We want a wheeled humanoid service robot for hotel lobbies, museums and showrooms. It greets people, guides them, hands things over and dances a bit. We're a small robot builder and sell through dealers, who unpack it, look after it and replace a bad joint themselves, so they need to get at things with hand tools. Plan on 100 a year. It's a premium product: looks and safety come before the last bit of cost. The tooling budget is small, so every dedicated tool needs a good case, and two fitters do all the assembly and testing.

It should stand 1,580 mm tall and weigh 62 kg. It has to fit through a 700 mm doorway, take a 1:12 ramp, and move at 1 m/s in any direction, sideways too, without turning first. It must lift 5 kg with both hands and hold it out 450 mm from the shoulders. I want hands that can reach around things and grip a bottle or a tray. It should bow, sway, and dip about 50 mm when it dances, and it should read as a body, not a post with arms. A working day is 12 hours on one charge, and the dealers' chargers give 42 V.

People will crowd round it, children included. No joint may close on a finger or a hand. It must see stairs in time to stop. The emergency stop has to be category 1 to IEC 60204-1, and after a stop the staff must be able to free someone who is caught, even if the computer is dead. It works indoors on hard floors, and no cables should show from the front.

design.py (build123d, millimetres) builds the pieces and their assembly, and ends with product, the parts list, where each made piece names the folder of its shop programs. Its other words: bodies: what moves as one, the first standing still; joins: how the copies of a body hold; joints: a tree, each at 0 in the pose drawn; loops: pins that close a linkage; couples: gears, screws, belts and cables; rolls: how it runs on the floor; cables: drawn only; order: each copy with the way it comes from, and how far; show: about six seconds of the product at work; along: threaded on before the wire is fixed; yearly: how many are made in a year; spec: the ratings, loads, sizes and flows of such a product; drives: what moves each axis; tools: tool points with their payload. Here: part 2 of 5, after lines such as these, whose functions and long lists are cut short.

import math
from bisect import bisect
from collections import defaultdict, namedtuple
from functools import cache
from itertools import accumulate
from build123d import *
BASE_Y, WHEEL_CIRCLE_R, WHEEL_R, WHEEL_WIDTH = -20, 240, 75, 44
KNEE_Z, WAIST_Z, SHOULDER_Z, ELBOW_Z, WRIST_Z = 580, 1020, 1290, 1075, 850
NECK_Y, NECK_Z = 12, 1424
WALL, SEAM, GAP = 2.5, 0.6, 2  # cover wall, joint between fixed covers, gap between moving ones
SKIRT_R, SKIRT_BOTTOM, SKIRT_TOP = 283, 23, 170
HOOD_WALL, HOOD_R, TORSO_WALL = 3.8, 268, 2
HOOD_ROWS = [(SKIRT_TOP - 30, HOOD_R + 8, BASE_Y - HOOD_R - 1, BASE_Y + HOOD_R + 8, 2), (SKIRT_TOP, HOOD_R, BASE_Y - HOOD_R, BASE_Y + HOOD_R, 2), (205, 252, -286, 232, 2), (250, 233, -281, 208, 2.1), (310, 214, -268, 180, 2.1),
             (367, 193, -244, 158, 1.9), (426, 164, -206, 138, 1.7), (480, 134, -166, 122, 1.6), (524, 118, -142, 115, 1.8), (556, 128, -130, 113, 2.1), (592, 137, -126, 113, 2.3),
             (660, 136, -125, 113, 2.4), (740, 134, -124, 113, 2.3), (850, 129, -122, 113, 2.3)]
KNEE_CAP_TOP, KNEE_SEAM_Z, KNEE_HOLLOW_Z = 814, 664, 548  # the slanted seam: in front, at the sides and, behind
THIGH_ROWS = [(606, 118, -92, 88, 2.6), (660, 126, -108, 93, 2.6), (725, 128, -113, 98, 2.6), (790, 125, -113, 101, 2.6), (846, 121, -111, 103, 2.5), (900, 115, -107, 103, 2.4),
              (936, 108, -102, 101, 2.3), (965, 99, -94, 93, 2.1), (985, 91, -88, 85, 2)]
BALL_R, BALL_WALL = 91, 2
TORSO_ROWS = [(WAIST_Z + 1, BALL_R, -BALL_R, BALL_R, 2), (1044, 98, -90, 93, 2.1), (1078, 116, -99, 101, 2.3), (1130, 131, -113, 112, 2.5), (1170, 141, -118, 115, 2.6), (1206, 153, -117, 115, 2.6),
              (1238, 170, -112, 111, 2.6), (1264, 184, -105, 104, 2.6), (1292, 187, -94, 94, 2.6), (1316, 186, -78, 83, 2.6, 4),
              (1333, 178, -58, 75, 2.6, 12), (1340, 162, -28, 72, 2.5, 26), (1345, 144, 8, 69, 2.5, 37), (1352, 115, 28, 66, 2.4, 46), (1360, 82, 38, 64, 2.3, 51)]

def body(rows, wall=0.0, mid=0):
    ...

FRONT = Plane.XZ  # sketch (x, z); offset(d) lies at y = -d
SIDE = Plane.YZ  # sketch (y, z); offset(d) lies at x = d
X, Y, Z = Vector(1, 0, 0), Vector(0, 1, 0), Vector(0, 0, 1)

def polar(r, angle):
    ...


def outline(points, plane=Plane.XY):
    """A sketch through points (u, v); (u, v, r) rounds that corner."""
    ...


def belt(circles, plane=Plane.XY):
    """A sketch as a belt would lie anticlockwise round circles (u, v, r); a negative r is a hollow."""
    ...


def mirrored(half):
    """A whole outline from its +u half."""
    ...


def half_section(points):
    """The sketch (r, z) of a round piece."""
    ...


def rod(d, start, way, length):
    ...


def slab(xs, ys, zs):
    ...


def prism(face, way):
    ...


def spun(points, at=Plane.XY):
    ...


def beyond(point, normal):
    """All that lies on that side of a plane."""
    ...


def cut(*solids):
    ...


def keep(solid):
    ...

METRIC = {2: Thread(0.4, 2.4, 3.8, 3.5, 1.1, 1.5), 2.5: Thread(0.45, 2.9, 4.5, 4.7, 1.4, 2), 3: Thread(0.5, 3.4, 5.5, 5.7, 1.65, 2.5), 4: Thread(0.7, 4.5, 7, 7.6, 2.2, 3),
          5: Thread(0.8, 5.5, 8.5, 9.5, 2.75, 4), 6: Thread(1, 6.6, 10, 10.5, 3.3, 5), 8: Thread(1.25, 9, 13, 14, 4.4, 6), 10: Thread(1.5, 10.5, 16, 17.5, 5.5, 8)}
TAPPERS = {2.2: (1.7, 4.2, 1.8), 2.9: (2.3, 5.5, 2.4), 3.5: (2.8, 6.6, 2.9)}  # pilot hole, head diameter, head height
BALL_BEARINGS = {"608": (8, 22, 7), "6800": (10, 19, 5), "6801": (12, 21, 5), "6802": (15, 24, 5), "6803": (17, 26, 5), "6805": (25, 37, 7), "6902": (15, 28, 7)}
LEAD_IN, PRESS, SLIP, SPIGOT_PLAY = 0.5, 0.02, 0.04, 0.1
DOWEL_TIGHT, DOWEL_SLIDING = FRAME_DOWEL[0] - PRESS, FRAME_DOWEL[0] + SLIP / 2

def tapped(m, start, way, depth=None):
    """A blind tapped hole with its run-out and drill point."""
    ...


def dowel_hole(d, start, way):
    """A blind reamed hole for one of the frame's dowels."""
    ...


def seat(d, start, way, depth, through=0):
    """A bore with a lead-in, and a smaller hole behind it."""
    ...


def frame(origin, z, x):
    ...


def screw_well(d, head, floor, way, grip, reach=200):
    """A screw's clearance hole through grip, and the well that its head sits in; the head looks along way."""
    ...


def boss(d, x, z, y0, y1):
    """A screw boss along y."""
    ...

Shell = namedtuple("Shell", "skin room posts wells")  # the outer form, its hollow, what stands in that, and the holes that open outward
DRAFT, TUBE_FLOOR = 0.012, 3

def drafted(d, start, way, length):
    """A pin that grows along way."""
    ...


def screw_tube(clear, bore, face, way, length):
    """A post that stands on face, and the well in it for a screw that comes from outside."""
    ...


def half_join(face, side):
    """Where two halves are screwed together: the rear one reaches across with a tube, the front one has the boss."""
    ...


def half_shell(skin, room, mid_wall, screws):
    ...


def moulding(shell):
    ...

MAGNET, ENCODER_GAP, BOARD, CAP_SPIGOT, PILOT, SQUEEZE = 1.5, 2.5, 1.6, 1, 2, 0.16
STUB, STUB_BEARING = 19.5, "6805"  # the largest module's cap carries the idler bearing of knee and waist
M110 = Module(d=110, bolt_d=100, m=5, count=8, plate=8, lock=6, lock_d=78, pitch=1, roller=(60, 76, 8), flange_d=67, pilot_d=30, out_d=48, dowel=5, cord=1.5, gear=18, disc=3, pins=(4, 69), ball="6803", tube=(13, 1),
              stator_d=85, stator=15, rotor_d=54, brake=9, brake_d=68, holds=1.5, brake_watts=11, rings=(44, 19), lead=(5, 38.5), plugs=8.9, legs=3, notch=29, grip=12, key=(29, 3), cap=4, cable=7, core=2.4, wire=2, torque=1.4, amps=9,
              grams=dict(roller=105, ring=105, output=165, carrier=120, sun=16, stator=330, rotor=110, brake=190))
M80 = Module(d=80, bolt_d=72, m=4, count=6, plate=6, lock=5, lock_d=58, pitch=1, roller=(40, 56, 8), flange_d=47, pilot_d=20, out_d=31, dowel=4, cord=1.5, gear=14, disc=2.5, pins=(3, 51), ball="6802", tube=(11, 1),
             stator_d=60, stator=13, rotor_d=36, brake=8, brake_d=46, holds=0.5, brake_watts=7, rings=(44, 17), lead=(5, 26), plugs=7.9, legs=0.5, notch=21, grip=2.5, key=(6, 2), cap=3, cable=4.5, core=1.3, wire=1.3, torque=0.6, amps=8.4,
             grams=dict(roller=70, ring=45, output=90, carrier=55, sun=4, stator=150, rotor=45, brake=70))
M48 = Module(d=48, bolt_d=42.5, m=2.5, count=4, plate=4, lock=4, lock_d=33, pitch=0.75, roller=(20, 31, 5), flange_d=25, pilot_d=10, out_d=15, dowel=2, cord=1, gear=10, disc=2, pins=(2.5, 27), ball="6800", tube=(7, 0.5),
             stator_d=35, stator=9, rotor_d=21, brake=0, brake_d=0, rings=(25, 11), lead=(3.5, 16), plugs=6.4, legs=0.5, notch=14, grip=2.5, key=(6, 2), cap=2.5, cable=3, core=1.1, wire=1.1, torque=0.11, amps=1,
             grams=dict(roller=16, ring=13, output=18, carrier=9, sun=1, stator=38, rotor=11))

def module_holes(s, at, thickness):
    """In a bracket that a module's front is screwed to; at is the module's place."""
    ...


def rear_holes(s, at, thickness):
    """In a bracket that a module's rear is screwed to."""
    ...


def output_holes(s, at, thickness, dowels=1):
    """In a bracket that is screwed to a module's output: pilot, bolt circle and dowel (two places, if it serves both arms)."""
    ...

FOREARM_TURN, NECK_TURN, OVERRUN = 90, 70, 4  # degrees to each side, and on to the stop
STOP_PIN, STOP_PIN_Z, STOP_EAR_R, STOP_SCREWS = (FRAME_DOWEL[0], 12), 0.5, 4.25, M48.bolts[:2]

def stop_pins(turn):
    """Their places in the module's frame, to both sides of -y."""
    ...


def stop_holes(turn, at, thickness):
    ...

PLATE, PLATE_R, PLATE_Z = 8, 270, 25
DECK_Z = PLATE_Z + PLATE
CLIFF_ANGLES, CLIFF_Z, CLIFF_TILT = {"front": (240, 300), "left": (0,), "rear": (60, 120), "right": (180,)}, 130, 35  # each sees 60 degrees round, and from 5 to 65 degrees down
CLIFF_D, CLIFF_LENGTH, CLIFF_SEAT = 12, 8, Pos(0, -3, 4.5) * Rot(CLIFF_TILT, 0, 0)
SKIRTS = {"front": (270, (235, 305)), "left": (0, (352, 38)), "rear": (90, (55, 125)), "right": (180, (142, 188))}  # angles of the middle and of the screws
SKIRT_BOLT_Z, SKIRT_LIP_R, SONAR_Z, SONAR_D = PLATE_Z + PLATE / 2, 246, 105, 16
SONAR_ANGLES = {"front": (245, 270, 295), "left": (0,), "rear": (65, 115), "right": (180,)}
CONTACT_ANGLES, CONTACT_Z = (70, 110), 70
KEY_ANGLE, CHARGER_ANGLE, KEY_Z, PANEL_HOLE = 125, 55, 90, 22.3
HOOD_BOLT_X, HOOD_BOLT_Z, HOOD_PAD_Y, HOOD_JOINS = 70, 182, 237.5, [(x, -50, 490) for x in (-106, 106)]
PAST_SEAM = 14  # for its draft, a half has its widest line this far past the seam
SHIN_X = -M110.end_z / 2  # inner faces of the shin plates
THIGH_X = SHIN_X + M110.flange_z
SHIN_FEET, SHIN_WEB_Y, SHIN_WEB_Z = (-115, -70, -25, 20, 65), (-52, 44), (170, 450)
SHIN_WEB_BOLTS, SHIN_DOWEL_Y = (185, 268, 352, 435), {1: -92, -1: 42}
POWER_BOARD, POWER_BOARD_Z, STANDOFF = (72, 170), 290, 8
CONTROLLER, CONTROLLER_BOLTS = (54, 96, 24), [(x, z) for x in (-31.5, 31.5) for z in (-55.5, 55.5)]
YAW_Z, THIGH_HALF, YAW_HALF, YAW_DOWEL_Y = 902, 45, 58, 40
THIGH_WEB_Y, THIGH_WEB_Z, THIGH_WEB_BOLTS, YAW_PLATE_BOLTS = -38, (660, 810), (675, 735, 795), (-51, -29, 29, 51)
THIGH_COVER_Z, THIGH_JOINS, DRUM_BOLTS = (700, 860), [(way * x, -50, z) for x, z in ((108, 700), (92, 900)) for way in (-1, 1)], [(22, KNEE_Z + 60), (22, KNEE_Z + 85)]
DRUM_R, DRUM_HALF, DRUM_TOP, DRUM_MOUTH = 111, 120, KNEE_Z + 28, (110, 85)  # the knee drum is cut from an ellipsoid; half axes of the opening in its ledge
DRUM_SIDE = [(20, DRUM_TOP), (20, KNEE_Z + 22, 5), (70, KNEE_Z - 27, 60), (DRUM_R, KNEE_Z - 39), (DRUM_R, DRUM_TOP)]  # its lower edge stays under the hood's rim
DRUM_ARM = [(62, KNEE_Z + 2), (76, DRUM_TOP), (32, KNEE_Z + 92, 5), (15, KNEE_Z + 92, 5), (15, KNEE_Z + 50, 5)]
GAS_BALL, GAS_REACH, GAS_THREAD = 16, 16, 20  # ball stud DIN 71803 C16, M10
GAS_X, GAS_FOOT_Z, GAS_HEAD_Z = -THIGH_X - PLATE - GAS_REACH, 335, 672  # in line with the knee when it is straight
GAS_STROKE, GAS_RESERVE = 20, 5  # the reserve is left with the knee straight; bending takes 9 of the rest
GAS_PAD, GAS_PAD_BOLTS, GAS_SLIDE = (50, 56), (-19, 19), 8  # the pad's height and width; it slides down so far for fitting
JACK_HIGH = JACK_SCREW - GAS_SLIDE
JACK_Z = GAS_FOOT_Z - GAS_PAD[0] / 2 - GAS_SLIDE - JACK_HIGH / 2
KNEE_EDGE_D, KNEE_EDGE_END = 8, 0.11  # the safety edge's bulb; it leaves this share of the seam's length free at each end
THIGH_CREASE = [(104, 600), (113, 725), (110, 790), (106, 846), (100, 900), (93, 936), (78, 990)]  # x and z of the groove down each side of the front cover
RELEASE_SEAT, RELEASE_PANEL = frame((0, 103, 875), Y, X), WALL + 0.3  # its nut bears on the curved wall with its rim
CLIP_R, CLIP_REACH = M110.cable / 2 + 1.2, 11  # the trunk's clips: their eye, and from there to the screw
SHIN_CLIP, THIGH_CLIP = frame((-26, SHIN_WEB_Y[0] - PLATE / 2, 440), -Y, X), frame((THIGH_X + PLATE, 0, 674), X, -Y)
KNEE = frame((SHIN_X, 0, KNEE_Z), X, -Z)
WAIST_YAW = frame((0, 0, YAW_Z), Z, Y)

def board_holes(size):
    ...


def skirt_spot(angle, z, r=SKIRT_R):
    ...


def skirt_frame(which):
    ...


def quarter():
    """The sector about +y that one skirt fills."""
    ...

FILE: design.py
def skirt_shell(which):
    """A quarter of the skirt, drawn about +y: its foot hugs the deck's rim, and its lip stands inside the hood."""
    r, lip, top = SKIRT_R, SKIRT_LIP_R, HOOD_BOLT_Z + 7
    skin = spun([(0, SKIRT_BOTTOM), (PLATE_R + WALL, SKIRT_BOTTOM), (PLATE_R + WALL, DECK_Z + 4, 2), (r, 50, 20), (r, 154, 30), (HOOD_R + 2, SKIRT_TOP - 0.6, 3), (lip, SKIRT_TOP), (lip, top - 0.1), (lip - WALL, top), (0, top)])
    room = spun([(0, 0), (PLATE_R, 0), (PLATE_R, DECK_Z + 5, 4), (r - WALL, 51, 18), (r - WALL, 153.1, 27.5), (HOOD_R + 0.8, SKIRT_TOP - 3.1, 1), (lip - WALL, SKIRT_TOP - 2.5), (lip - WALL, top + 20), (0, top + 20)])
    posts, wells = [], []
    if which in ("front", "rear"):  # bosses for the hood's screws
        for x in (-HOOD_BOLT_X, HOOD_BOLT_X):
            skin += rod(7, (x, HOOD_PAD_Y, HOOD_BOLT_Z), -Y, 5)
            posts.append(drafted(6.6, (x, HOOD_PAD_Y - 11, HOOD_BOLT_Z), Y, 10))
            wells.append(drafted(TAPPERS[3.5][0] - 0.2, (x, HOOD_PAD_Y - 11, HOOD_BOLT_Z), Y, 16))
    else:  # air for the drives
        wells = [prism(outline([(x - 2, 56, 1.5), (x + 2, 56, 1.5), (x + 2, 88, 1.5), (x - 2, 88, 1.5)], FRONT.offset(-265)), 30 * Y) for x in range(-70, 71, 14)]
    if which == "front":  # the lidar's window
        wells.append(Solid.make_loft([outline(mirrored([(half, low, 6), (half, high, 6)]), FRONT.offset(-y)).outer_wire() for y, half, low, high in ((225, 149, 63, 79), (300, 151, 61, 81))]))
    return Shell(skin & quarter(), room, posts, wells)


def skirt_holes(which):
    """Place and diameter of the holes that are drilled toward the middle."""
    own = skirt_frame(which).inverse()
    return [(own * place, d) for place, d in (*((skirt_spot(a, SONAR_Z), SONAR_D) for a in SONAR_ANGLES[which]), *((skirt_spot(a, CONTACT_Z), 12) for a in CONTACT_ANGLES if which == "rear"),
                                              *((skirt_spot(a, KEY_Z), PANEL_HOLE) for a in (KEY_ANGLE, CHARGER_ANGLE) if which == "rear"), *((skirt_spot(a, CLIFF_Z), PANEL_HOLE) for a in CLIFF_ANGLES[which]),
                                              *((skirt_spot(a, SKIRT_BOLT_Z, PLATE_R + WALL), METRIC[4].clear) for a in SKIRTS[which][1]))]


def make_skirt(which):
    with BuildPart() as skirt:
        add(moulding(skirt_shell(which)))
        cut(*(place * rod(d, (0, 0, 1), -Z, 6) for place, d in skirt_holes(which)))
    return skirt.part


def make_cliff_bezel():
    """Sits in the skirt, and points a cliff sensor at the floor well ahead of the wheels; the flat of its collar lies level."""
    r, deep = PANEL_HOLE / 2 - 0.1, WALL + LEAD_IN
    with BuildPart() as bezel:
        revolve(half_section([(0, -deep), (r - LEAD_IN, -deep), (r, LEAD_IN - deep), (r, 0), (r + 2, 0), (r + 2, 2, 1), (0, 2)]), Axis.Z)
        add(CLIFF_SEAT * rod(CLIFF_D + 5, (0, 0, 0), -Z, 10))
        cut(CLIFF_SEAT * screw_well(CLIFF_D + 0.2, CLIFF_D + 2, (0, 0, 0), Z, 20, 10), beyond((0, r + 1, 0), Y))
    return bezel.part


def hood_rows(side):
    """The front has a crest under the knee, the back is full; both are equally wide where they meet."""
    rows = [(*row[:4], max(row[4], 2.3) if side > 0 and row[0] > 300 else row[4]) for row in HOOD_ROWS]
    return [(z, half / (1 - (PAST_SEAM / (abs((back if side > 0 else front) - BASE_Y) + PAST_SEAM)) ** n) ** (1 / n), front, back, n) for z, half, front, back, n in rows]


@cache
def hood_body(side, wall):
    return body(hood_rows(side), wall, BASE_Y - side * PAST_SEAM)


def under_hood(side):
    return beyond((0, BASE_Y + side * HOOD_R, SKIRT_TOP + 0.2), (0, -side * DRAFT, -1))


def knee_seam(side):
    """The hood's upper edge where its halves meet, and the way that it is drawn from there."""
    front = [(148, 612), (134, KNEE_SEAM_Z), (88, 766), (0, KNEE_CAP_TOP + 5)]
    rear = [(141, 700), (135, KNEE_SEAM_Z - 6), (122, 609), (94, 569), (0, KNEE_HOLLOW_Z + 6)]
    return Edge.make_spline([Vector(x, BASE_Y + side * SEAM / 2, z) for x, z in mirrored(front if side < 0 else rear)]), Vector(0, side * 400, -20)


def hood_zone(side):
    seam, way = knee_seam(side)
    start, end = seam @ 0, seam @ 1
    rest = Wire.make_polygon([end, (-300, end.Y, end.Z), (-300, end.Y, 100), (300, end.Y, 100), (300, end.Y, start.Z), start], close=False)
    return prism(Face(Wire([seam, *rest.edges()])), way)


def hood_shell(side):
    skin = (hood_body(side, 0) & hood_zone(side)) - under_hood(side)
    feet = [screw_tube(3.8, 7.4, (x, BASE_Y + side * HOOD_PAD_Y, HOOD_BOLT_Z), side * Y, 30) for x in (-HOOD_BOLT_X, HOOD_BOLT_X)]
    return half_shell(skin, hood_body(side, HOOD_WALL), hood_body(side, HOOD_WALL / 2), [*feet, *(half_join(p, side) for p in HOOD_JOINS)])


def make_hood(side):
    return moulding(hood_shell(side))


def knee_edge_section(t):
    """Where the safety edge stands on the knee cap's rim: a flat foot and a round bulb."""
    seam, way = knee_seam(-1)
    up, r = (seam % t).cross(way).normalized(), KNEE_EDGE_D / 2
    centre, normal = min(hood_body(-1, HOOD_WALL / 2).find_intersection_points(Axis(seam @ t + up * (r / 2 + 0.1), way)), key=lambda hit: hit[0].Y)
    ahead, left, right = up.cross(normal), polar(r, 210), polar(r, -30)
    return Plane(centre, x_dir=up.cross(ahead), z_dir=ahead) * Wire([Edge.make_line(left, right), Edge.make_three_point_arc(right, (0, r), left)])


def make_knee_edge():
    """The soft bead on the knee cap: pressed by a few newtons, it stops the knee."""
    stations = [KNEE_EDGE_END + (1 - 2 * KNEE_EDGE_END) * (1 - math.cos(math.pi * k / 30)) / 2 for k in range(31)]
    with BuildPart() as edge:
        add(Solid.make_loft([knee_edge_section(t) for t in stations]))
    return edge.part


def window(points, plane, thickness):
    return prism(outline([(*p, 10) for p in points], plane), plane.z_dir * thickness)


def make_shin_plate(side):
    """The left one takes the knee module's front, the right one its rear."""
    plane, sill = SIDE.offset(SHIN_X if side > 0 else -SHIN_X - PLATE), 300 if side > 0 else 275
    with BuildPart() as plate:
        extrude(belt([(-130, DECK_Z, 0), (80, DECK_Z, 0), (80, 70, 0), (0, KNEE_Z, 58), (-130, 70, 0)], plane), PLATE)
        cut(*(window(points, plane, PLATE) for points in ([(-95, 72), (50, 72), (40, 155), (-75, 155)], [(-32, 190), (24, 190), (24, sill), (-32, sill)], [(-32, 370), (24, 370), (24, 490), (-32, 490)])))
        cut(*(module_holes if side > 0 else rear_holes)(M110, KNEE, PLATE))
        cut(*(rod(METRIC[5].clear, (side * SHIN_X, y, z), side * X, PLATE) for y in SHIN_WEB_Y for z in SHIN_WEB_BOLTS))
        cut(*(tapped(5, (side * (SHIN_X + PLATE / 2), y, DECK_Z), Z) for y in SHIN_FEET), dowel_hole(DOWEL_SLIDING, (side * (SHIN_X + PLATE / 2), SHIN_DOWEL_Y[side], DECK_Z), Z))
        if side < 0:
            extrude(belt([(0, GAS_FOOT_Z, 7), (0, GAS_FOOT_Z - GAS_SLIDE, 7)], plane), PLATE, mode=Mode.SUBTRACT)  # the end of the gas spring's stud
            cut(*(rod(6, (-SHIN_X, y, z), -X, PLATE) for y in GAS_PAD_BOLTS for z in (GAS_FOOT_Z, JACK_Z)))
    return plate.part


def make_web(half, zs, bolts, windows, tapped_holes=()):
    """A cross plate between two side plates, about y = 0."""
    plane = FRONT.offset(-PLATE / 2)
    with BuildPart() as web:
        add(slab((-half, half), (-PLATE / 2, PLATE / 2), zs))
        cut(*(window([(17 - half, a), (half - 17, a), (half - 17, b), (17 - half, b)], plane, PLATE) for a, b in windows))
        cut(*(tapped(5, (side * half, 0, z), -side * X) for side in (-1, 1) for z in bolts))
        if tapped_holes:
            cut(*(rod(3, (x, -PLATE / 2, z), Y, PLATE) for x, z in tapped_holes))
    return web.part


def make_shin_web():
    """Both carry the same holes: for the power board in front, for the motion controller behind."""
    return make_web(SHIN_X, SHIN_WEB_Z, SHIN_WEB_BOLTS, [(190, 300), (320, 430)], [*((x, POWER_BOARD_Z + z) for x, z in (*board_holes(POWER_BOARD), *CONTROLLER_BOLTS)), (SHIN_CLIP.position.X + CLIP_REACH, SHIN_CLIP.position.Z)])


def make_thigh_web():
    return make_web(THIGH_X, THIGH_WEB_Z, THIGH_WEB_BOLTS, [(680, 790)])


def idler_seat(number, start, way):
    _, outside, width = BALL_BEARINGS[number]
    return seat(outside - PRESS, start, way, width, outside - 3)


def make_thigh_plate(side):
    """The left one is driven by the knee module, the right one rides on its idler bearing."""
    plane, middle = SIDE.offset(THIGH_X if side > 0 else -THIGH_X - PLATE), side * (THIGH_X + PLATE / 2)
    with BuildPart() as plate:
        extrude(belt([(0, KNEE_Z, 36), *mirrored([(THIGH_HALF, 665, 0), (THIGH_HALF + 10, 868, -10), (YAW_HALF, YAW_Z - 20, 0), (YAW_HALF, YAW_Z, 0)])], plane), PLATE)
        cut(*(window([(-22, a), (22, a), (22, b), (-22, b)], plane, PLATE) for a, b in ((692, 770), (790, 855), (YAW_Z - 26, YAW_Z + 20))))  # the yaw module's rims stand in the upper two
        cut(*(output_holes(M110, KNEE, PLATE) if side > 0 else [idler_seat(STUB_BEARING, (-THIGH_X, 0, KNEE_Z), -X), rod(METRIC[10].clear, (-THIGH_X, 0, GAS_HEAD_Z), -X, PLATE)]))
        cut(*(rod(METRIC[5].clear, (side * THIGH_X, THIGH_WEB_Y, z), side * X, PLATE) for z in THIGH_WEB_BOLTS), *(rod(3, (side * THIGH_X, *p), side * X, PLATE) for p in DRUM_BOLTS))
        cut(*(tapped(5, (middle, y, YAW_Z), -Z) for y in YAW_PLATE_BOLTS), *(tapped(4, (middle, THIGH_HALF, z), -Y) for z in THIGH_COVER_Z), dowel_hole(DOWEL_SLIDING, (middle, side * YAW_DOWEL_Y, YAW_Z), -Z))
        if side > 0:
            cut(THIGH_CLIP * rod(3, (CLIP_REACH, 0, 0), -Z, PLATE))
    return plate.part


def make_cable_clip():
    with BuildPart() as clip:
        add([boss(2 * CLIP_R, 0, CLIP_R, -4, 4), slab((0, CLIP_REACH + 4), (-4, 4), (0, 2))])
        cut(boss(M110.cable, 0, CLIP_R, -4, 4), rod(METRIC[3].clear, (CLIP_REACH, 0, 0), Z, 2))
    return clip.part


def gas_socket(z):
    return rod(24, (-7, 0, z), X, 11) - Pos(0, 0, z) * Rot(0, 90, 0) * Solid.make_sphere(GAS_BALL / 2 + 0.02)


def make_gas_cylinder():
    """Drawn about the shin's ball; the cylinder is uppermost."""
    top, floor = GAS_HEAD_Z - GAS_FOOT_Z, 170 + GAS_STROKE - GAS_RESERVE
    with BuildPart() as cylinder:
        revolve(half_section([(5.05, 120), (11, 120, 2), (11, top - 22, 3), (3.9, top - 22), (3.9, top - 10), (0, top - 10), (0, floor), (5.05, floor)]), Axis.Z)
        add(gas_socket(top))
    return cylinder.part


def make_gas_rod():
    with BuildPart() as ram:
        revolve(half_section([(0, 10), (3.9, 10), (3.9, 16), (5, 18), (5, 170), (0, 170)]), Axis.Z)
        add(gas_socket(0))
    return ram.part


def make_gas_stud():
    seat_z = -GAS_REACH
    with BuildPart() as stud:
        revolve(half_section([(0, seat_z - GAS_THREAD), (5, seat_z - GAS_THREAD), (5, seat_z), (8, seat_z), (8, seat_z + 4), (5.5, seat_z + 6), (5.5, 0), (0, 0)]), Axis.Z)
        Sphere(GAS_BALL / 2)
    return stud.part


def make_gas_pad():
    """Brings the shin's stud out as far as the thigh's, and slides on its two screws; x is up."""
    with BuildPart() as pad:
        with BuildSketch():
            RectangleRounded(*GAS_PAD, 6)
            with Locations(*((GAS_SLIDE / 2, y) for y in GAS_PAD_BOLTS)):
                SlotCenterToCenter(GAS_SLIDE, METRIC[6].clear, mode=Mode.SUBTRACT)
        extrude(amount=THIGH_X - SHIN_X)
        Hole(10 / 2)
    return pad.part


def make_jack_block():
    """Its screw lifts the gas spring's pad, and stays under it as a stop; x is up."""
    thick = THIGH_X - SHIN_X
    with BuildPart() as block:
        with BuildSketch():
            RectangleRounded(JACK_HIGH, GAS_PAD[1], 3)
            with Locations(*((0, y) for y in GAS_PAD_BOLTS)):
                Circle(METRIC[6].clear / 2, mode=Mode.SUBTRACT)
        extrude(amount=thick)
        cut(rod(6, (-JACK_HIGH / 2, 0, thick / 2), X, JACK_HIGH))
    return block.part


def make_nut(m, flats, high):
    with BuildPart() as nut:
        with BuildSketch():
            RegularPolygon(flats / 2, 6, major_radius=False)
        extrude(amount=high)
        Hole(m / 2)
    return nut.part


def make_yaw_plate():
    x = THIGH_X + PLATE / 2
    with BuildPart() as plate:
        with BuildSketch(Plane.XY.offset(YAW_Z)):
            RectangleRounded(2 * (THIGH_X + PLATE) + 4, 2 * YAW_HALF, 5)
            with Locations(*((side * x, y) for side in (-1, 1) for y in YAW_PLATE_BOLTS)):
                Circle(METRIC[5].clear / 2, mode=Mode.SUBTRACT)
            with Locations((x, YAW_DOWEL_Y), (-x, -YAW_DOWEL_Y)):
                Circle(DOWEL_TIGHT / 2, mode=Mode.SUBTRACT)
        extrude(amount=PLATE)
        cut(*module_holes(M110, WAIST_YAW, PLATE))
    return plate.part


@cache
def thigh_body(side, wall):
    return body(THIGH_ROWS, wall, -side * PAST_SEAM / 2)


def under_thigh(side):
    return beyond((0, 0, THIGH_ROWS[0][0] + 4), (0, -side * DRAFT, -1))


def thigh_crease(way):
    """A shallow groove; it widens toward the front, for draft."""
    def band(y, half):
        inner, outer = (Edge.make_spline([Vector(way * (x + aside), y, z) for x, z in THIGH_CREASE]) for aside in (-half, half))
        return Wire([inner, Edge.make_line(inner @ 1, outer @ 1), outer, Edge.make_line(outer @ 0, inner @ 0)])
    return Solid.make_loft([band(-20 - ahead, 0.3 + DRAFT * ahead) for ahead in (0, 100)], ruled=True) - thigh_body(-1, SEAM)


def thigh_shell(side):
    top = THIGH_ROWS[-1][0]
    rim = [(140, KNEE_Z), (140, top - 1), (88, top - 1, 20), (36, top - (7 if side < 0 else 4), 60)]
    skin = (thigh_body(side, 0) & prism(outline(mirrored(rim), FRONT.offset(-side * SEAM / 2)), Vector(0, side * 200, -4))) - under_thigh(side)
    if side < 0:
        skin = skin.cut(thigh_crease(-1), thigh_crease(1))
    feet = [screw_tube(METRIC[4].clear, 8.4, (way * (THIGH_X + PLATE / 2), THIGH_HALF, z), Y, 70) for z in THIGH_COVER_Z for way in (-1, 1) if side > 0]
    shell = half_shell(skin, thigh_body(side, WALL), thigh_body(side, WALL / 2), [*feet, *(half_join(p, side) for p in THIGH_JOINS)])
    if side > 0:
        shell.wells.append(RELEASE_SEAT * drafted(PANEL_HOLE, (0, 0, -WALL - 1), Z, 12))
    return shell


def make_thigh_cover(side):
    return moulding(thigh_shell(side))


def make_belt_tab():
    top = THIGH_ROWS[-1][0] - 9.5
    with BuildPart() as tab:
        extrude(outline(mirrored([(33, top - 24, 8), (37, top, 1)]), FRONT.offset(60)), 60)
        keep(thigh_body(-1, -3))
        cut(thigh_body(-1, -0.1))
    return tab.part


def drum_body(wall):
    with BuildPart() as ball:
        with BuildSketch(Plane.XY.offset(KNEE_Z)):
            Ellipse(DRUM_HALF - wall, DRUM_R - wall)
            split(bisect_by=Plane.XZ)
        revolve(axis=Axis((0, 0, KNEE_Z), X))
    return ball.part


def make_knee_drum():
    """Closes the hollow of the knee from side to side. It is round about the knee's axis, so it turns past the hood's rim at a steady gap; its ledge lies under the thigh cover's hem."""
    x, heel = THIGH_X + PLATE, DRUM_ARM[0]
    with BuildPart() as drum:
        with BuildSketch(Plane.XY.offset(DRUM_TOP)):
            Rectangle(2 * DRUM_HALF, 2 * DRUM_R)
            Ellipse(*DRUM_MOUTH, mode=Mode.SUBTRACT)
        extrude(amount=-WALL)
        add([slab((side * x, side * (x + 3)), (heel[0], DRUM_R), (heel[1], DRUM_TOP)) for side in (-1, 1)])
        keep(drum_body(WALL / 2))
        add(drum_body(0) - drum_body(WALL))
        keep(prism(outline(DRUM_SIDE, SIDE.offset(-DRUM_HALF)), 2 * DRUM_HALF * X))
        for side in (-1, 1):
            extrude(outline(DRUM_ARM, SIDE.offset(side * x)), 3, dir=side * X)
            cut(*(rod(METRIC[3].clear, (side * x, *p), side * X, 3) for p in DRUM_BOLTS))
    return drum.part


def make_board(size, holes):
    with BuildPart() as board:
        with BuildSketch():
            Rectangle(*size)
            if holes:
                with Locations(*holes):
                    Circle(1.6, mode=Mode.SUBTRACT)
        extrude(amount=BOARD)
    return board.part


# ================================================================ waist and torso frame
FORK_FOOT_Z, FORK_FOOT, FORK_Y = YAW_Z + M110.flange_z, 10, (-12, 32)
FORK_BOLTS, FORK_DOWELS = (-6, 10, 26), (2, 18)
CROSS_Y, TORSO_Y, TORSO_X = 56, 65, 65  # inner faces of the cross's arms, of the front and rear plates, of the side plates
ROLL_BEARING, LINK_BEARING = "6902", "608"
ROLL_PIN, ROLL_MODULE_Z, CRANK_R = (40, 70), 146, 46  # from the waist's centre
CRANK_ANGLE = math.degrees(math.atan2(ROLL_PIN[1], ROLL_PIN[0])) + 180
CRANK_PIN = (polar(CRANK_R, CRANK_ANGLE)[0], ROLL_MODULE_Z + polar(CRANK_R, CRANK_ANGLE)[1])
LINK_LENGTH = math.dist(ROLL_PIN, CRANK_PIN)
WAIST_PITCH = frame((SHIN_X, 0, WAIST_Z), X, Z)
WAIST_ROLL = frame((0, TORSO_Y + M110.end_z, WAIST_Z + ROLL_MODULE_Z), -Y, X)
CRANK_FACE_Y = TORSO_Y + M110.end_z - M110.flange_z - PLATE
SIDE_BOLTS_Z, SIDE_DOWELS_Z, NECK_DECK_Z, NECK_DECK_BOLTS = (1226, 1246, 1266), (1236, 1256), 1230, (-49, 49)
NECK_YAW = frame((0, NECK_Y, NECK_DECK_Z + PLATE - M48.end_z), Z, Y)
SHELL_BOLT_X, SHELL_BOLTS_Z = 62, {-1: (1128, 1205), 1: (1146, 1186)}  # in front, behind
BREAST_BOLT_X, BACK_BOLTS = 84, [(30, 1092), (-30, 1092), (56, 1212), (-56, 1212), (38, 1264), (-38, 1264)]  # the last two take a blow on the stop button
BALL_BOLTS, BALL_LUG_Z, BALL_TONGUE, TONGUE_BOLTS = (-9, 9), WAIST_Z - 24, (19, WAIST_Z + 30), [(x, WAIST_Z + 22) for x in (-11, 11)]  # the front half's lug; the rear half's tongue: half width, top
BALL_HEM_Z, HEM_R = WAIST_Z - 36.5, {-1: 64, 1: 76}  # at the sides; in front and behind the hem runs round the roll axis
LINER_R, LINER_BOTTOM, LINER_SLOT = BALL_R - BALL_WALL - GAP, WAIST_Z - 54, 26  # the inner ball, and half of the slot in its front
LINER_EDGE = [(100, WAIST_Z - 38), (45, WAIST_Z + 27, 4), (15, WAIST_Z + 4, 20), (-60, WAIST_Z + 4, 6), (-83, LINER_BOTTOM)]  # seen from the side
LINER_BOLTS, LINER_RESTS, LINER_JOIN = [(y, WAIST_Z - 44) for y in (-12, 12)], [(y, WAIST_Z - 11) for y in (-30, 30)], (68, WAIST_Z - 47)
TRUNK_PLUG, TRUNK_PLUG_AT = (8, 14, 15), Pos(13.5, 2, 935) * Rot(0, 65, 0)  # each half of the in-line connector between waist yaw and pitch; z runs along the trunk
SADDLE_BOLT, SADDLE_FOOT, SADDLE_BARB = (35, 18), 3, 0.5
COMPUTER, COMPUTER_Z, COMPUTER_BOLTS = (88, 70, 26), 1206, [(x, y) for x in (-34, 34) for y in (-40, 40)]
CAMERA_Z, CAMERA_BOLTS = 1286, [(-16, 0), (16, 0)]
HUB_BOARD, HUB_Z, HUB_STANDOFF = (80, 64), WAIST_Z + ROLL_MODULE_Z, 15

HUB_PLUGS = {"left arm": (40, 12), "waist roll": (40, -5), "right arm": (-40, 12), "computer": (-40, -5), "neck": (10, 32), "stop button": (-8, 32),
             "trunk": (-20, -32), "trunk signals": (-4, -32), "loudspeaker": (14, -32)}  # the sockets' mouths; all lie flat and face outward
TRUNK_HOLE, TRUNK_BORE = (-50, 1112), 14
SPEAKER_Z, SPEAKER_BOLTS = 1084, [(0, -20), (0, 20)]
STOP_Z, BUTTON_Z = 1262, 1140
COLLAR_Y, COLLAR_R, COLLAR_POST_X, COLLAR_FLOOR, WING_Y = 2, 62, 47, 1304, (53, 62)
SHOULDER_NECK_D, FLANK_X, FLANK_TAB, TAB_DRAFT, RIB_X, HIP_Z = 78, 181, 2.5, 0.0095, 126, 1072
BREAST = [(78, WAIST_Z - 5), (96, 1095, 70), (94, 1198, 70), (57, 1286, 100), (53, 1380)]  # the breastplate's left edge; the back plate is alike
U_X, U_WIDTH, U_HIGH, U_BOTTOM = 31.5, 15, 5, 1099
PIPING, PIPING_HIGH, PIPING_TOP = 5, 1.6, 1328  # the bead along each edge of the breastplate, from the hip up


def shoulder_pitch(side):
    return frame((side * (TORSO_X + PLATE - M80.end_z), 0, SHOULDER_Z), side * X, Y)


def fork_leg(plane, bottom):
    return belt([(FORK_Y[0], bottom, 0), (FORK_Y[1], bottom, 0), (FORK_Y[1], bottom + FORK_FOOT, 0), (59, WAIST_Z - 61, -40), (0, WAIST_Z, 35), (FORK_Y[0] - 30, WAIST_Z - 66, -30)], plane)


def make_waist_fork():
    """Stands on the yaw module and holds the pitch module's output."""
    with BuildPart() as fork:
        extrude(fork_leg(SIDE.offset(THIGH_X), FORK_FOOT_Z), PLATE)
        extrude(belt([(-THIGH_X, FORK_Y[0], 0), (0, 0, 31), (THIGH_X, FORK_Y[0], 0), (THIGH_X, FORK_Y[1], 0), (-THIGH_X, FORK_Y[1], 0)], Plane.XY.offset(FORK_FOOT_Z)), FORK_FOOT)
        cut(*output_holes(M110, WAIST_YAW, FORK_FOOT), *output_holes(M110, WAIST_PITCH, PLATE))
        cut(*(tapped(5, (-THIGH_X, y, FORK_FOOT_Z + FORK_FOOT / 2), X) for y in FORK_BOLTS), *(dowel_hole(DOWEL_TIGHT, (-THIGH_X, y, FORK_FOOT_Z + FORK_FOOT / 2), X) for y in FORK_DOWELS))
        cut(prism(outline([(-5, WAIST_Z - 72, 4.5), (5, WAIST_Z - 72, 4.5), (5, WAIST_Z - 38, 4.5), (-5, WAIST_Z - 38, 4.5)], SIDE.offset(THIGH_X)), PLATE * X))  # the trunk cable's way
        cut(*(rod(3, (THIGH_X, *p), X, PLATE) for p in LINER_BOLTS), rod(3, (*SADDLE_BOLT, FORK_FOOT_Z), Z, FORK_FOOT))
    return fork.part


def make_fork_leg():
    with BuildPart() as leg:
        extrude(fork_leg(SIDE.offset(-THIGH_X - PLATE), FORK_FOOT_Z), PLATE)
        cut(idler_seat(STUB_BEARING, (-THIGH_X, 0, WAIST_Z), -X), *(rod(METRIC[5].clear, (-THIGH_X, y, FORK_FOOT_Z + FORK_FOOT / 2), -X, PLATE) for y in FORK_BOLTS))
        cut(*(rod(DOWEL_SLIDING, (-THIGH_X, y, FORK_FOOT_Z + FORK_FOOT / 2), -X, PLATE) for y in FORK_DOWELS), *(rod(3, (-THIGH_X, *p), -X, PLATE) for p in LINER_BOLTS))
    return leg.part


def make_trunk_plug(half):
    """The live half (0) has a keyed nose, which latches in the other's shroud (1). Either passes the fork's pilot holes and its slot."""
    high, wide, length = TRUNK_PLUG
    nose = lambda play: prism(outline([(-2.5 - play, -5.5 - play), (2.5 + play, -5.5 - play), (2.5 + play, 5.5 + play, 3), (-2.5 - play, 5.5 + play)], Plane.XY.offset(length)), (7 + play) * Z)
    with BuildPart() as plug:
        with BuildSketch(Plane.XY.offset(half * length)):
            RectangleRounded(high, wide, 0.3)
        extrude(amount=length)
        add(nose(0.1 * half), mode=Mode.SUBTRACT if half else Mode.ADD)
    return plug.part


def make_plug_saddle():
    """Stands on the fork's foot; the trunk's connector snaps in from the front."""
    (high, wide, length), floor, (x, y) = TRUNK_PLUG, FORK_FOOT_Z + FORK_FOOT, SADDLE_BOLT
    top, back, front = -high / 2 - 0.1, wide / 2 + 0.1, -wide / 2 - 0.1
    section = [(30, front - 2), (30, back + 3), (top - 1.6, back + 3, 1.5), (top - 1.6, front - 2), (top - 0.4, front - 2), (SADDLE_BARB - high / 2, front - 0.3), (SADDLE_BARB - high / 2, front),
               (top, front), (top, back), (high / 2, back), (high / 2, front - 2)]
    with BuildPart() as saddle:
        add(TRUNK_PLUG_AT * prism(outline(section, Plane.XY.offset(length + 2)), 10 * Z))
        keep(slab((0, THIGH_X - 4), (-20, 30), (floor, WAIST_Z)))
        extrude(belt([(x - 4, y - 9, 0), (x + 6, y - 9, 0), (x, y, 4.5)], Plane.XY.offset(floor)), SADDLE_FOOT)
        cut(rod(METRIC[3].clear, (x, y, floor), Z, SADDLE_FOOT))
    return saddle.part


def make_waist_cross():
    """Holds the pitch module's housing; the torso rolls on its two trunnions, which meet the pitch axis."""
    outer, face, journal = CROSS_Y + PLATE, SHIN_X + PLATE, BALL_BEARINGS[ROLL_BEARING]
    lug = (CRANK_FACE_Y, CRANK_FACE_Y + 18)
    top = WAIST_Z + ROLL_PIN[1] + 9
    with BuildPart() as cross:
        extrude(belt([(0, WAIST_Z, 57), (outer, WAIST_Z - 14, 0), (outer, WAIST_Z + 14, 0), (0, WAIST_Z, 57), (lug[1], top, 0), (lug[0], top, 0), (lug[0] - 9, WAIST_Z + 50, -9), (-outer, WAIST_Z + 14, 0), (-outer, WAIST_Z - 14, 0)], SIDE.offset(SHIN_X)), PLATE)
        add(slab((2 * ROLL_PIN[0] - face, face), lug, (top - 18, top)))
        for side in (-1, 1):
            add(slab((-14, face), (side * CROSS_Y, side * outer), (WAIST_Z - 14, WAIST_Z + 14)))
            add(spun([(0, 0), (9.5, 0), (9.5, 1), ((journal[0] + PRESS / 2) / 2, 1), ((journal[0] + PRESS / 2) / 2, 0.5 + journal[2]), ((journal[0] + PRESS / 2) / 2 - 0.5, 1 + journal[2]), (0, 1 + journal[2])], Plane((0, side * outer, WAIST_Z), z_dir=side * Y)))
        cut(*module_holes(M110, WAIST_PITCH, PLATE), rod(8, (ROLL_PIN[0], lug[0], WAIST_Z + ROLL_PIN[1]), Y, 18))
    return cross.part


def make_roll_crank():
    pin = polar(CRANK_R, CRANK_ANGLE)
    with BuildPart() as crank:
        extrude(belt([(0, 0, 34), (*pin, 10)], Plane.XY.offset(M110.flange_z)), PLATE)
        cut(*output_holes(M110, Pos(), PLATE), rod(8, (*pin, M110.flange_z), Z, PLATE))
    return crank.part


def make_roll_link():
    _, outside, width = BALL_BEARINGS[LINK_BEARING]
    with BuildPart() as link:
        extrude(belt([(0, 0, 15), (LINK_LENGTH / 2, -67, -60), (LINK_LENGTH, 0, 15), (LINK_LENGTH / 2, 67, -60)]), width)
        cut(*(seat(outside + 0.03, (x, 0, width), -Z, width) for x in (0, LINK_LENGTH)))  # its bearings are held by retaining compound
    return link.part


def make_torso_plate(side):
    """The front plate carries computer and camera, the rear one the roll module and the hub board."""
    plane, wide = FRONT.offset(TORSO_Y if side < 0 else -TORSO_Y - PLATE), TORSO_X + PLATE
    top = [(wide, 1276, 4), (26, 1276, 6), (26, CAMERA_Z + 16, 5)] if side < 0 else [(wide, 1276, 4), (28, 1276, 6), (22, STOP_Z - 16, 8)]
    hole = lambda d, x, z: rod(d, (x, side * TORSO_Y, z), side * Y, PLATE)
    with BuildPart() as plate:
        extrude(outline(mirrored([(22, BALL_LUG_Z + 3 * (side > 0), 6), (24, WAIST_Z + 30, 40), (wide, 1112, 30), *top]), plane), PLATE)
        cut(idler_seat(ROLL_BEARING, (0, side * TORSO_Y, WAIST_Z), side * Y))
        cut(*(hole(METRIC[5].clear, way * (TORSO_X + PLATE / 2), z) for way in (-1, 1) for z in SIDE_BOLTS_Z), *(hole(METRIC[4].clear, x, NECK_DECK_Z + PLATE / 2) for x in NECK_DECK_BOLTS))
        cut(*(hole(DOWEL_SLIDING, way * (TORSO_X + PLATE / 2), z) for way in (-1, 1) for z in SIDE_DOWELS_Z))
        cut(*(hole(4, way * SHELL_BOLT_X, z) for way in (-1, 1) for z in SHELL_BOLTS_Z[side]))
        cut(*([hole(3, *p) for p in TONGUE_BOLTS] if side > 0 else [tapped(3, (x, -TORSO_Y - PLATE / 2, BALL_LUG_Z), Z, 6) for x in BALL_BOLTS]))
        if side < 0:
            cut(window([(-14, 1062), (14, 1062), (44, 1150), (-44, 1150)], plane, PLATE), window([(-42, 1176), (42, 1176), (42, 1220), (-42, 1220)], plane, PLATE))
            cut(*(hole(3, x, COMPUTER_Z + z) for x, z in COMPUTER_BOLTS), *(hole(3, x, CAMERA_Z) for x, _ in CAMERA_BOLTS))
        else:
            cut(*rear_holes(M110, WAIST_ROLL, PLATE), *(hole(4, *p) for p in BACK_BOLTS), hole(TRUNK_BORE, *TRUNK_HOLE), *(hole(3, x, HUB_Z + z) for x, z in board_holes(HUB_BOARD)), *(hole(3, x, SPEAKER_Z + z) for x, z in SPEAKER_BOLTS))
    return plate.part


def make_side_plate():
    """The left one; turned about z it is the right one."""
    with BuildPart() as plate:
        extrude(belt([(-TORSO_Y, 1216, 0), (TORSO_Y, 1216, 0), (TORSO_Y, 1276, 0), (0, SHOULDER_Z, 42), (-TORSO_Y, 1276, 0)], SIDE.offset(TORSO_X)), PLATE)
        cut(*rear_holes(M80, shoulder_pitch(1), PLATE), *(tapped(5, (TORSO_X + PLATE / 2, way * TORSO_Y, z), -way * Y) for way in (-1, 1) for z in SIDE_BOLTS_Z))
        cut(*(dowel_hole(DOWEL_TIGHT, (TORSO_X + PLATE / 2, way * TORSO_Y, z), -way * Y) for way in (-1, 1) for z in SIDE_DOWELS_Z))
    return plate.part


def make_neck_deck():
    with BuildPart() as deck:
        add(slab((-56, 56), (-TORSO_Y, TORSO_Y), (NECK_DECK_Z, NECK_DECK_Z + PLATE)))
        cut(window([(-36, -46), (36, -46), (36, -20), (-36, -20)], Plane.XY.offset(NECK_DECK_Z), PLATE))
        cut(*rear_holes(M48, NECK_YAW, PLATE), *(rod(3, (way * COLLAR_POST_X, NECK_Y, NECK_DECK_Z), Z, PLATE) for way in (-1, 1)))
        cut(*(tapped(4, (x, way * TORSO_Y, NECK_DECK_Z + PLATE / 2), -way * Y) for way in (-1, 1) for x in NECK_DECK_BOLTS))
    return deck.part


def make_cable_bush():
    r = TRUNK_BORE / 2 + 2 * PRESS
    with BuildPart() as bush:
        revolve(half_section([(5.8, -PLATE), (r - 0.4, -PLATE), (r, 0.4 - PLATE), (r, 0), (r + 1.5, 0), (r + 1.5, 1.2), (5.8, 1.2, 1)]), Axis.Z)
    return bush.part


def make_standoff(length):
    with BuildPart() as post:
        with BuildSketch():
            RegularPolygon(5.5 / 2, 6, major_radius=False)
        extrude(amount=length)
        add(rod(3, (0, 0, 0), -Z, 6))
        cut(rod(3, (0, 0, length), -Z, 7))
    return post.part


def make_panel_button(head):
    """For the 22.3 mm panel hole of IEC 60947-5-1; head is its outline above the panel."""
    with BuildPart() as button:
        revolve(half_section([(0, -26), (10, -26), (10, -10), (11, -10), (11, 0), *head]), Axis.Z)
    return button.part


# ================================================================ torso covers
@cache
def torso_body(wall):
    return body(TORSO_ROWS, wall)


def breast_zone(grow, side=0):
    """What lies behind the breastplate's outline: on one side of the body, or on both."""
    face = outline(mirrored([(p[0] + grow, *p[1:]) for p in BREAST]), FRONT.offset(-5 * side if side else 200))
    return prism(face, (200 * side if side else 400) * Y)


def neck_well():
    return rod(2 * COLLAR_R + SEAM, (0, COLLAR_Y, COLLAR_FLOOR), Z, 100)


def torso_room(*bosses):
    """The hollow of the torso less the bosses that stand in it; it is open toward the waist."""
    return [torso_body(TORSO_WALL).cut(*bosses), slab((-200, 200), (-200, 200), (WAIST_Z - 10, WAIST_Z + 2.5))]


def under_flank():
    return beyond((BALL_R, 0, WAIST_Z + 2.5), (-DRAFT, 0, -1))


def tab_faces(x):
    """How far a flank's tab lies from the middle at x: its inner and its outer face, with their draft."""
    more = TAB_DRAFT * (x - TORSO_X - PLATE / 2)
    return TORSO_Y + PLATE - more, TORSO_Y + PLATE + FLANK_TAB + more


def flank_tab(side, z):
    """It lies on the frame's plate and runs on into the flank, with a rib behind it."""
    section = lambda x, ys, half: outline([(side * ys[0], z - half), (side * ys[1], z - half), (side * ys[1], z + half), (side * ys[0], z + half)], SIDE.offset(x)).outer_wire()
    tab = Solid.make_loft([section(x, tab_faces(x), 6.5 + DRAFT * x) for x in (SHELL_BOLT_X - 6, FLANK_X)], ruled=True)
    rib = Solid.make_loft([section(x, (TORSO_Y + PLATE + 1, 130), 0.7 + DRAFT * (x - 98)) for x in (98, FLANK_X)], ruled=True)
    return tab.fuse(rib) & torso_body(WALL / 2)


def flank_shell():
    """The left side of chest and back, from the waist to the shoulder; it draws along x."""
    within = lambda wall: slab((30, FLANK_X), (-200, 200), (WAIST_Z, 1400)) - beyond((50, 0, TORSO_ROWS[-1][0] - wall), (1.5 * DRAFT, 0, 1))  # the top has draft
    solid = lambda wall: (torso_body(wall) & within(wall)).fuse(drafted(SHOULDER_NECK_D - 2 * wall, (FLANK_X, 0, SHOULDER_Z), -X, 20))
    hip = slab((30, FLANK_X), (-200, 200), (HIP_Z, HIP_Z + 1.5)) - torso_body(SEAM)
    return Shell(solid(0).cut(breast_zone(SEAM / 2), neck_well(), under_flank()).cut(hip), solid(WALL), [flank_tab(side, z) for side, zs in SHELL_BOLTS_Z.items() for z in zs], [])


def flank_holes():
    """Diameter, x, z and side of the holes that are drilled in the tabs."""
    return [*((METRIC[4].clear, SHELL_BOLT_X, z, side) for side, zs in SHELL_BOLTS_Z.items() for z in zs), *((3.2, BREAST_BOLT_X, z, -1) for z in SHELL_BOLTS_Z[-1])]


@cache
def make_flank():
    y = TORSO_Y + PLATE
    with BuildPart() as flank:
        add(moulding(flank_shell()))
        cut(*(boss(size, x, z, side * (y - 1), side * (y + FLANK_TAB + 1)) for size, x, z, side in flank_holes()))
    return flank.part


def make_right_flank():
    with BuildPart() as flank:
        add(mirror(make_flank(), Plane.YZ, mode=Mode.PRIVATE))
    return flank.part


WAIST_SONAR = Pos(0, 0, WAIST_Z) * Rot(8, 0, 0) * frame((0, 2 - BALL_R, 0), -Y, X)
LENS, LENS_SEAT = (22, 2), Pos(0, -96, CAMERA_Z) * Rot(66, 0, 0)
BUTTON_SEAT, STOP_SEAT = frame((0, -117, BUTTON_Z), -Y, X), frame((0, 109, STOP_Z), Y, X)


def lens_room():
    return LENS_SEAT * rod(LENS[0] + SEAM, (0, 0, 0), Z, 6)


def make_breastplate():
    y = tab_faces(BREAST_BOLT_X)[1]
    posts = [(way * BREAST_BOLT_X, z) for way in (-1, 1) for z in SHELL_BOLTS_Z[-1]]
    with BuildPart() as plate:
        add(torso_body(0) & breast_zone(-SEAM / 2, -1))
        add((torso_body(-PIPING_HIGH) & ((breast_zone(-SEAM, -1) - breast_zone(-SEAM - PIPING)) & slab((-200, 200), (-200, -5), (HIP_Z, PIPING_TOP)))).solids())
        cut(*torso_room(*(boss(8, *p, -y, -200) for p in posts)), neck_well(), *(boss(TAPPERS[2.9][0], *p, -y, -y - 12) for p in posts))
        add([BUTTON_SEAT * rod(34, (0, 0, -6), Z, 6), LENS_SEAT * rod(LENS[0] + 2, (0, 0, -3), Z, 2.5)])
        cut(BUTTON_SEAT * screw_well(PANEL_HOLE, 28, (0, 0, -6), -Z, 10, 6), BUTTON_SEAT * rod(39, (0, 0, 0), Z, 3), boss(18, 0, CAMERA_Z, -80, -130), lens_room())
    return plate.part


def tongue_zone(grow):
    half, top = BALL_TONGUE
    return prism(outline(mirrored([(half + grow, WAIST_Z - 10), (half + grow, top + grow, 6 + grow)]), FRONT.offset(-60)), 60 * Y)


def make_back_plate():
    y = TORSO_Y + PLATE
    with BuildPart() as plate:
        add(torso_body(0) & breast_zone(-SEAM / 2, 1))
        cut(*torso_room(*(boss(12, *p, y, 200) for p in BACK_BOLTS)), neck_well(), tongue_zone(SEAM), *(screw_well(METRIC[4].clear, METRIC[4].button_d, (x, y + 4, z), Y, 4) for x, z in BACK_BOLTS))
        add(STOP_SEAT * rod(44, (0, 0, -14), Z, 14))
        cut(STOP_SEAT * screw_well(PANEL_HOLE, 33, (0, 0, -4), -Z, 10, 15), STOP_SEAT * rod(44, (0, 0, 0), Z, 10))
        cut(*(slab((-half, half), (85, 130), (z, z + 3)) for half, start in ((18, 1072), (40, 1196)) for z in range(start, start + 28, 7)))  # sound and air
    return plate.part


def u_outline(half, bottom, top):
    return outline(mirrored([(half, bottom, half - 0.5), (half, top)]), FRONT.offset(20))


def bead_section(x, z, across):
    """The trim's section where it lies on the breast."""
    ends = [min(torso_body(0).find_intersection_points(Axis(Vector(x, -200, z) + across * (k * U_WIDTH / 2), Y)), key=lambda hit: hit[0].Y) for k in (-1, 0, 1)]
    (left, _), (middle, normal), (right, _) = ends
    plane = Plane((left + right) / 2 + normal * 0.1, x_dir=right - left, z_dir=(right - left).cross(normal))
    half = (right - left).length / 2
    return plane * Wire([Edge.make_three_point_arc((-half, 0), (0, max(plane.to_local_coords(middle).Y + 0.1, 0.05)), (half, 0)), Edge.make_three_point_arc((half, 0), (0, U_HIGH), (-half, 0))])


def make_u_trim():
    """The raised bead round the chest window."""
    centre, heights = U_BOTTOM + U_X + U_WIDTH / 2, (1331, 1327, 1321, 1313, 1302, 1288, 1270, 1250, 1230, 1210, 1190, 1172, 1157, 1146)
    bend = [(polar(U_X, angle)[0], centre + polar(U_X, angle)[1], Vector(polar(1, angle)[0], 0, polar(1, angle)[1])) for angle in range(0, -181, -15)]
    with BuildPart() as trim:
        add(Solid.make_loft([bead_section(*station) for station in (*((U_X, z, X) for z in heights), *bend, *((-U_X, z, -X) for z in reversed(heights)))]))
    return trim.part


def make_chest_window():
    half = U_X - U_WIDTH / 2 - 0.8
    with BuildPart() as pane:
        extrude(u_outline(half, U_BOTTOM + U_WIDTH + 0.8, 1313), 120)
        keep(torso_body(-1.8))
        cut(torso_body(-0.1), boss(39, 0, BUTTON_Z, -80, -130), lens_room())
        seam = spun([(31, 0), (32.2, 0), (32.2, 50), (31, 50)], Plane((0, -80, CAMERA_Z + 17), x_dir=Z, z_dir=-Y)) & slab((-40, 40), (-140, 0), (WAIST_Z, CAMERA_Z))  # under the camera's field
        cut(seam - torso_body(-1.1))
    return pane.part


def make_shoulder_rib():
    """The dark rib over the left shoulder, in its low bezel."""
    spine = [(-94, 1284), (-83, 1303), (-64, 1326), (-34, 1340), (5, 1347), (48, 1349), (73, 1331), (86, 1308), (94, 1286)]
    path = Edge.make_spline([Vector(RIB_X, y * 0.9, z - 1) for y, z in spine])
    with BuildPart() as rib:
        with BuildSketch(Plane(path @ 0, z_dir=path % 0)):
            Circle(13.5)
        sweep(path=path)
        add([Plane(path @ t, z_dir=path % t) * Solid.make_sphere(13.45) for t in (0, 1)])
        bezel = outline([(RIB_X - 17, 1263, 16.5), (RIB_X + 17, 1263, 16.5), (RIB_X + 17, 1380), (RIB_X - 17, 1380)], FRONT.offset(120))
        add(prism(bezel, 240 * Y) & torso_body(-1.6))
        cut(torso_body(-0.1))
    return rib.part


def make_right_rib():
    with BuildPart() as rib:
        add(mirror(make_shoulder_rib(), Plane.YZ, mode=Mode.PRIVATE))
    return rib.part


def make_collar():
    r, floor, deck, axis = COLLAR_R, COLLAR_FLOOR, NECK_DECK_Z + PLATE, Plane((0, COLLAR_Y, 0))
    with BuildPart() as collar:
        add(spun([(0, floor), (r, floor, 12), (r, 1363), (r - WALL, 1363), (r - WALL, floor + WALL, 9.5), (0, floor + WALL)], axis))
        keep(prism(outline([(-90, floor), (90, floor), (90, 1338), (62, 1341), (53, 1358, 4), (42, 1358, 4), (26, 1344, 14), (-32, 1338, 40), (-62, 1327), (-90, 1318)], SIDE.offset(-90)), 180 * X))
        cut(rod(77, (0, NECK_Y, floor), Z, WALL))
        for x in (-COLLAR_POST_X, COLLAR_POST_X):
            add(rod(11, (x, NECK_Y, deck), Z, floor - deck + 1))
            cut(screw_well(METRIC[3].clear, METRIC[3].cap_d, (x, NECK_Y, deck + 4), Z, 4, 80))
    return collar.part


def make_collar_wing(side):
    """The collar's point beside the jaw. It stands so far back that the chin passes it."""
    with BuildPart() as wing:
        extrude(outline([(side * x, z, r) for x, z, r in ((62, 1350, 0), (86, 1350, 0), (83, 1374, 30), (73, 1392, 4), (64, 1392, 3))], FRONT.offset(-WING_Y[1])), WING_Y[1] - WING_Y[0])
        fillet(wing.edges().filter_by(Axis.Y, reverse=True), 2.5)
        cut(torso_body(-0.1))
    return wing.part


def waist_ball(r):
    return Pos(0, 0, WAIST_Z) * Solid.make_sphere(r)


def make_waist_cover(side):
    """Half of the ball that turns in the thigh's socket, over the liner."""
    y, band = TORSO_Y + PLATE, slab((-100, 100), (side * SEAM / 2, side * 100), (BALL_HEM_Z, WAIST_Z + 2))
    hem = boss(2 * HEM_R[side], 0, WAIST_Z, side * 30, side * 100) & slab((-100, 100), (-100, 100), (0, BALL_HEM_Z))
    with BuildPart() as cover:
        add(waist_ball(BALL_R))
        keep(band + hem)
        if side < 0:
            cut(waist_ball(BALL_R - BALL_WALL) - slab((-15, 15), (-TORSO_Y, -100), (BALL_LUG_Z - 4, BALL_LUG_Z)))
            add(WAIST_SONAR * rod(SONAR_D + 6, (0, 0, -6), Z, 6.5))
            cut(WAIST_SONAR * screw_well(SONAR_D, SONAR_D + 4, (0, 0, 0), Z, 12, 6))
            cut(*(screw_well(METRIC[3].clear, METRIC[3].cap_d, (x, PLATE / 2 - y, BALL_LUG_Z - 4), -Z, 4) for x in BALL_BOLTS))
        else:
            cut(waist_ball(BALL_R - BALL_WALL))
            add((torso_body(0) & tongue_zone(0)).cut(*torso_room(*(boss(10, *p, y, 200) for p in TONGUE_BOLTS))))
            add(spun([(BALL_R - BALL_WALL + 0.2, 1), (BALL_R - 0.2, 1), (BALL_R - 0.2, 4), (BALL_R - BALL_WALL + 0.2, 4)], Plane.XY.offset(WAIST_Z)) & tongue_zone(0))
            cut(*(screw_well(METRIC[3].clear, METRIC[3].cap_d, (x, y + 4, z), Y, 4) for x, z in TONGUE_BOLTS))
    return cover.part


def make_waist_liner(side):
    """The left (1) or right half of the inner ball. It stands on the fork, and keeps the waist shut wherever the outer ball's hem leaves the thigh's rim."""
    x, way = side * (THIGH_X + PLATE), side * X
    posts = [*(rod(9, (x, *p), way, 30) for p in LINER_BOLTS), *(rod(5, (x, *p), way, 30) for p in LINER_RESTS), rod(8, (0, *LINER_JOIN), way, 8)]
    with BuildPart() as liner:
        add(waist_ball(LINER_R))
        keep(prism(outline([(100, LINER_BOTTOM), *LINER_EDGE], SIDE), 100 * way))
        cut(waist_ball(LINER_R - BALL_WALL).cut(*posts), slab((-LINER_SLOT, LINER_SLOT), (-100, 0), (LINER_BOTTOM, WAIST_Z + 10)))  # passes the outer ball's lug and sensor
        cut(*(screw_well(METRIC[3].clear, METRIC[3].cap_d, (x + side * 4, *p), way, 4) for p in LINER_BOLTS))
        cut(screw_well(2.5, TAPPERS[2.2][1], (3, *LINER_JOIN), X, 3) if side > 0 else rod(TAPPERS[2.2][0], (0, *LINER_JOIN), way, 8))
    return liner.part


# ================================================================ neck and head
NECK_FOOT_Z, NECK_PLATE_X, NECK_FOOT = NECK_DECK_Z + PLATE - M48.end_z + M48.flange_z, 24, 6
NECK_PITCH = frame((NECK_PLATE_X, NECK_Y, NECK_Z), X, -Z)
YOKE, YOKE_Y = 6, NECK_Y + 33
NECK_ROLL = frame((0, YOKE_Y + M48.flange_z, NECK_Z), -Y, Z)
HEAD_PLATE_Y = YOKE_Y + M48.flange_z - M48.plate
NECK_COVER_X, NECK_COVER_Z = NECK_PLATE_X - 0.5, (1328, 1362)
CARRIER_Y, CARRIER_POSTS, FACE_BOLTS, SKULL_BOLTS = -50, [(36, 1466), (-36, 1466), (28, 1512), (-28, 1512)], [(41, 1446), (-41, 1446), (41, 1492), (-41, 1492)], [(38, 1488), (-38, 1488), (0, 1514)]
FACE_EDGE = [(-2, 1330), (-26, 1500, 50), (-100, 1562)]
EAR_Y, EAR_Z, EAR_D = 18, 1464, 56
HEAD_HUB, HEAD_HUB_Z = (44, 14, 6), 1448
EYES, EYES_Y, EYES_Z, EYE_GLASS, EYE_GLASS_Y = (56, 16, 14), -61.5, 1506, (58, 18, 1), -77  # the stereo camera, and the flat glass that it looks through


def make_neck_post():
    x, ears = NECK_PLATE_X, [(-v, NECK_Y + u, STOP_EAR_R) for u, v in stop_pins(NECK_TURN)]
    foot = belt([(0, NECK_Y, 14), ears[0], (x, NECK_Y - 14, -5), (x + M48.plate, NECK_Y - 9, 0), (x + M48.plate, NECK_Y + 9, 0), (x, NECK_Y + 14, -5), ears[1]], Plane.XY.offset(NECK_FOOT_Z))
    with BuildPart() as post:
        extrude(Pos(x - 5, NECK_Y, NECK_FOOT_Z) * outline(mirrored([(20, 0), (20, NECK_FOOT), (9, NECK_FOOT, 4), (9, NECK_FOOT + 5)]), SIDE), 5 + M48.plate)  # the web's root, with the mill's radius
        keep(prism(foot, 20 * Z))
        extrude(belt([(NECK_Y - 9, NECK_FOOT_Z, 0), (NECK_Y + 9, NECK_FOOT_Z, 0), (NECK_Y + 29, NECK_Z - 36, -20), (NECK_Y, NECK_Z, 25), (NECK_Y - 29, NECK_Z - 36, -20)], SIDE.offset(x)), M48.plate)
        add(slab((x - 5, x), (NECK_Y - 9, NECK_Y + 9), (NECK_FOOT_Z, NECK_Z - 36)))
        extrude(foot, NECK_FOOT)
        cut(*stop_holes(NECK_TURN, NECK_YAW, NECK_FOOT))
        cut(*output_holes(M48, NECK_YAW, NECK_FOOT), *module_holes(M48, NECK_PITCH, M48.plate), *(boss(3, NECK_COVER_X, z, NECK_Y - 9, NECK_Y + 9) for z in NECK_COVER_Z))
    return post.part


def make_neck_yoke():
    x = NECK_PLATE_X + M48.flange_z
    with BuildPart() as yoke:
        extrude(belt([(NECK_Y, NECK_Z, 13), (YOKE_Y, NECK_Z - 13, 0), (YOKE_Y, NECK_Z + 13, 0)], SIDE.offset(x)), YOKE)
        extrude(belt([(0, NECK_Z, 13), (x, NECK_Z - 13, 0), (x, NECK_Z + 13, 0)], FRONT.offset(-YOKE_Y)), YOKE)
        cut(*output_holes(M48, NECK_PITCH, YOKE), *output_holes(M48, NECK_ROLL, YOKE))
    return yoke.part


def make_neck_cover(side):
    y, bottom, top = NECK_Y + side * 9, COLLAR_FLOOR + 1, NECK_Z - 38
    rows = [(bottom, 37, NECK_Y - 37, NECK_Y + 37, 2), (1322, 34.5, NECK_Y - 21, NECK_Y + 29, 2.6), (1345, 33.5, NECK_Y - 21, NECK_Y + 26, 3), (top, 33.5, NECK_Y - 24, NECK_Y + 26, 3)]
    with BuildPart() as cover:
        add(body(rows, 0, NECK_Y) & beyond((0, NECK_Y + side * SEAM / 2, top), side * Y))
        cut(beyond((0, NECK_Y + 8, top), (0, 0.4, 1)))  # room for the head to tip back
        room = body([(bottom - 4, *rows[0][1:]), *rows[1:-1], (top + 4, *rows[-1][1:])], 2, NECK_Y)
        cut(room.cut(*(boss(10, NECK_COVER_X, z, y, y + side * 40) for z in NECK_COVER_Z)), *(screw_well(METRIC[3].clear, METRIC[3].cap_d, (NECK_COVER_X, y + side * 3, z), side * Y, 3) for z in NECK_COVER_Z))
    return cover.part
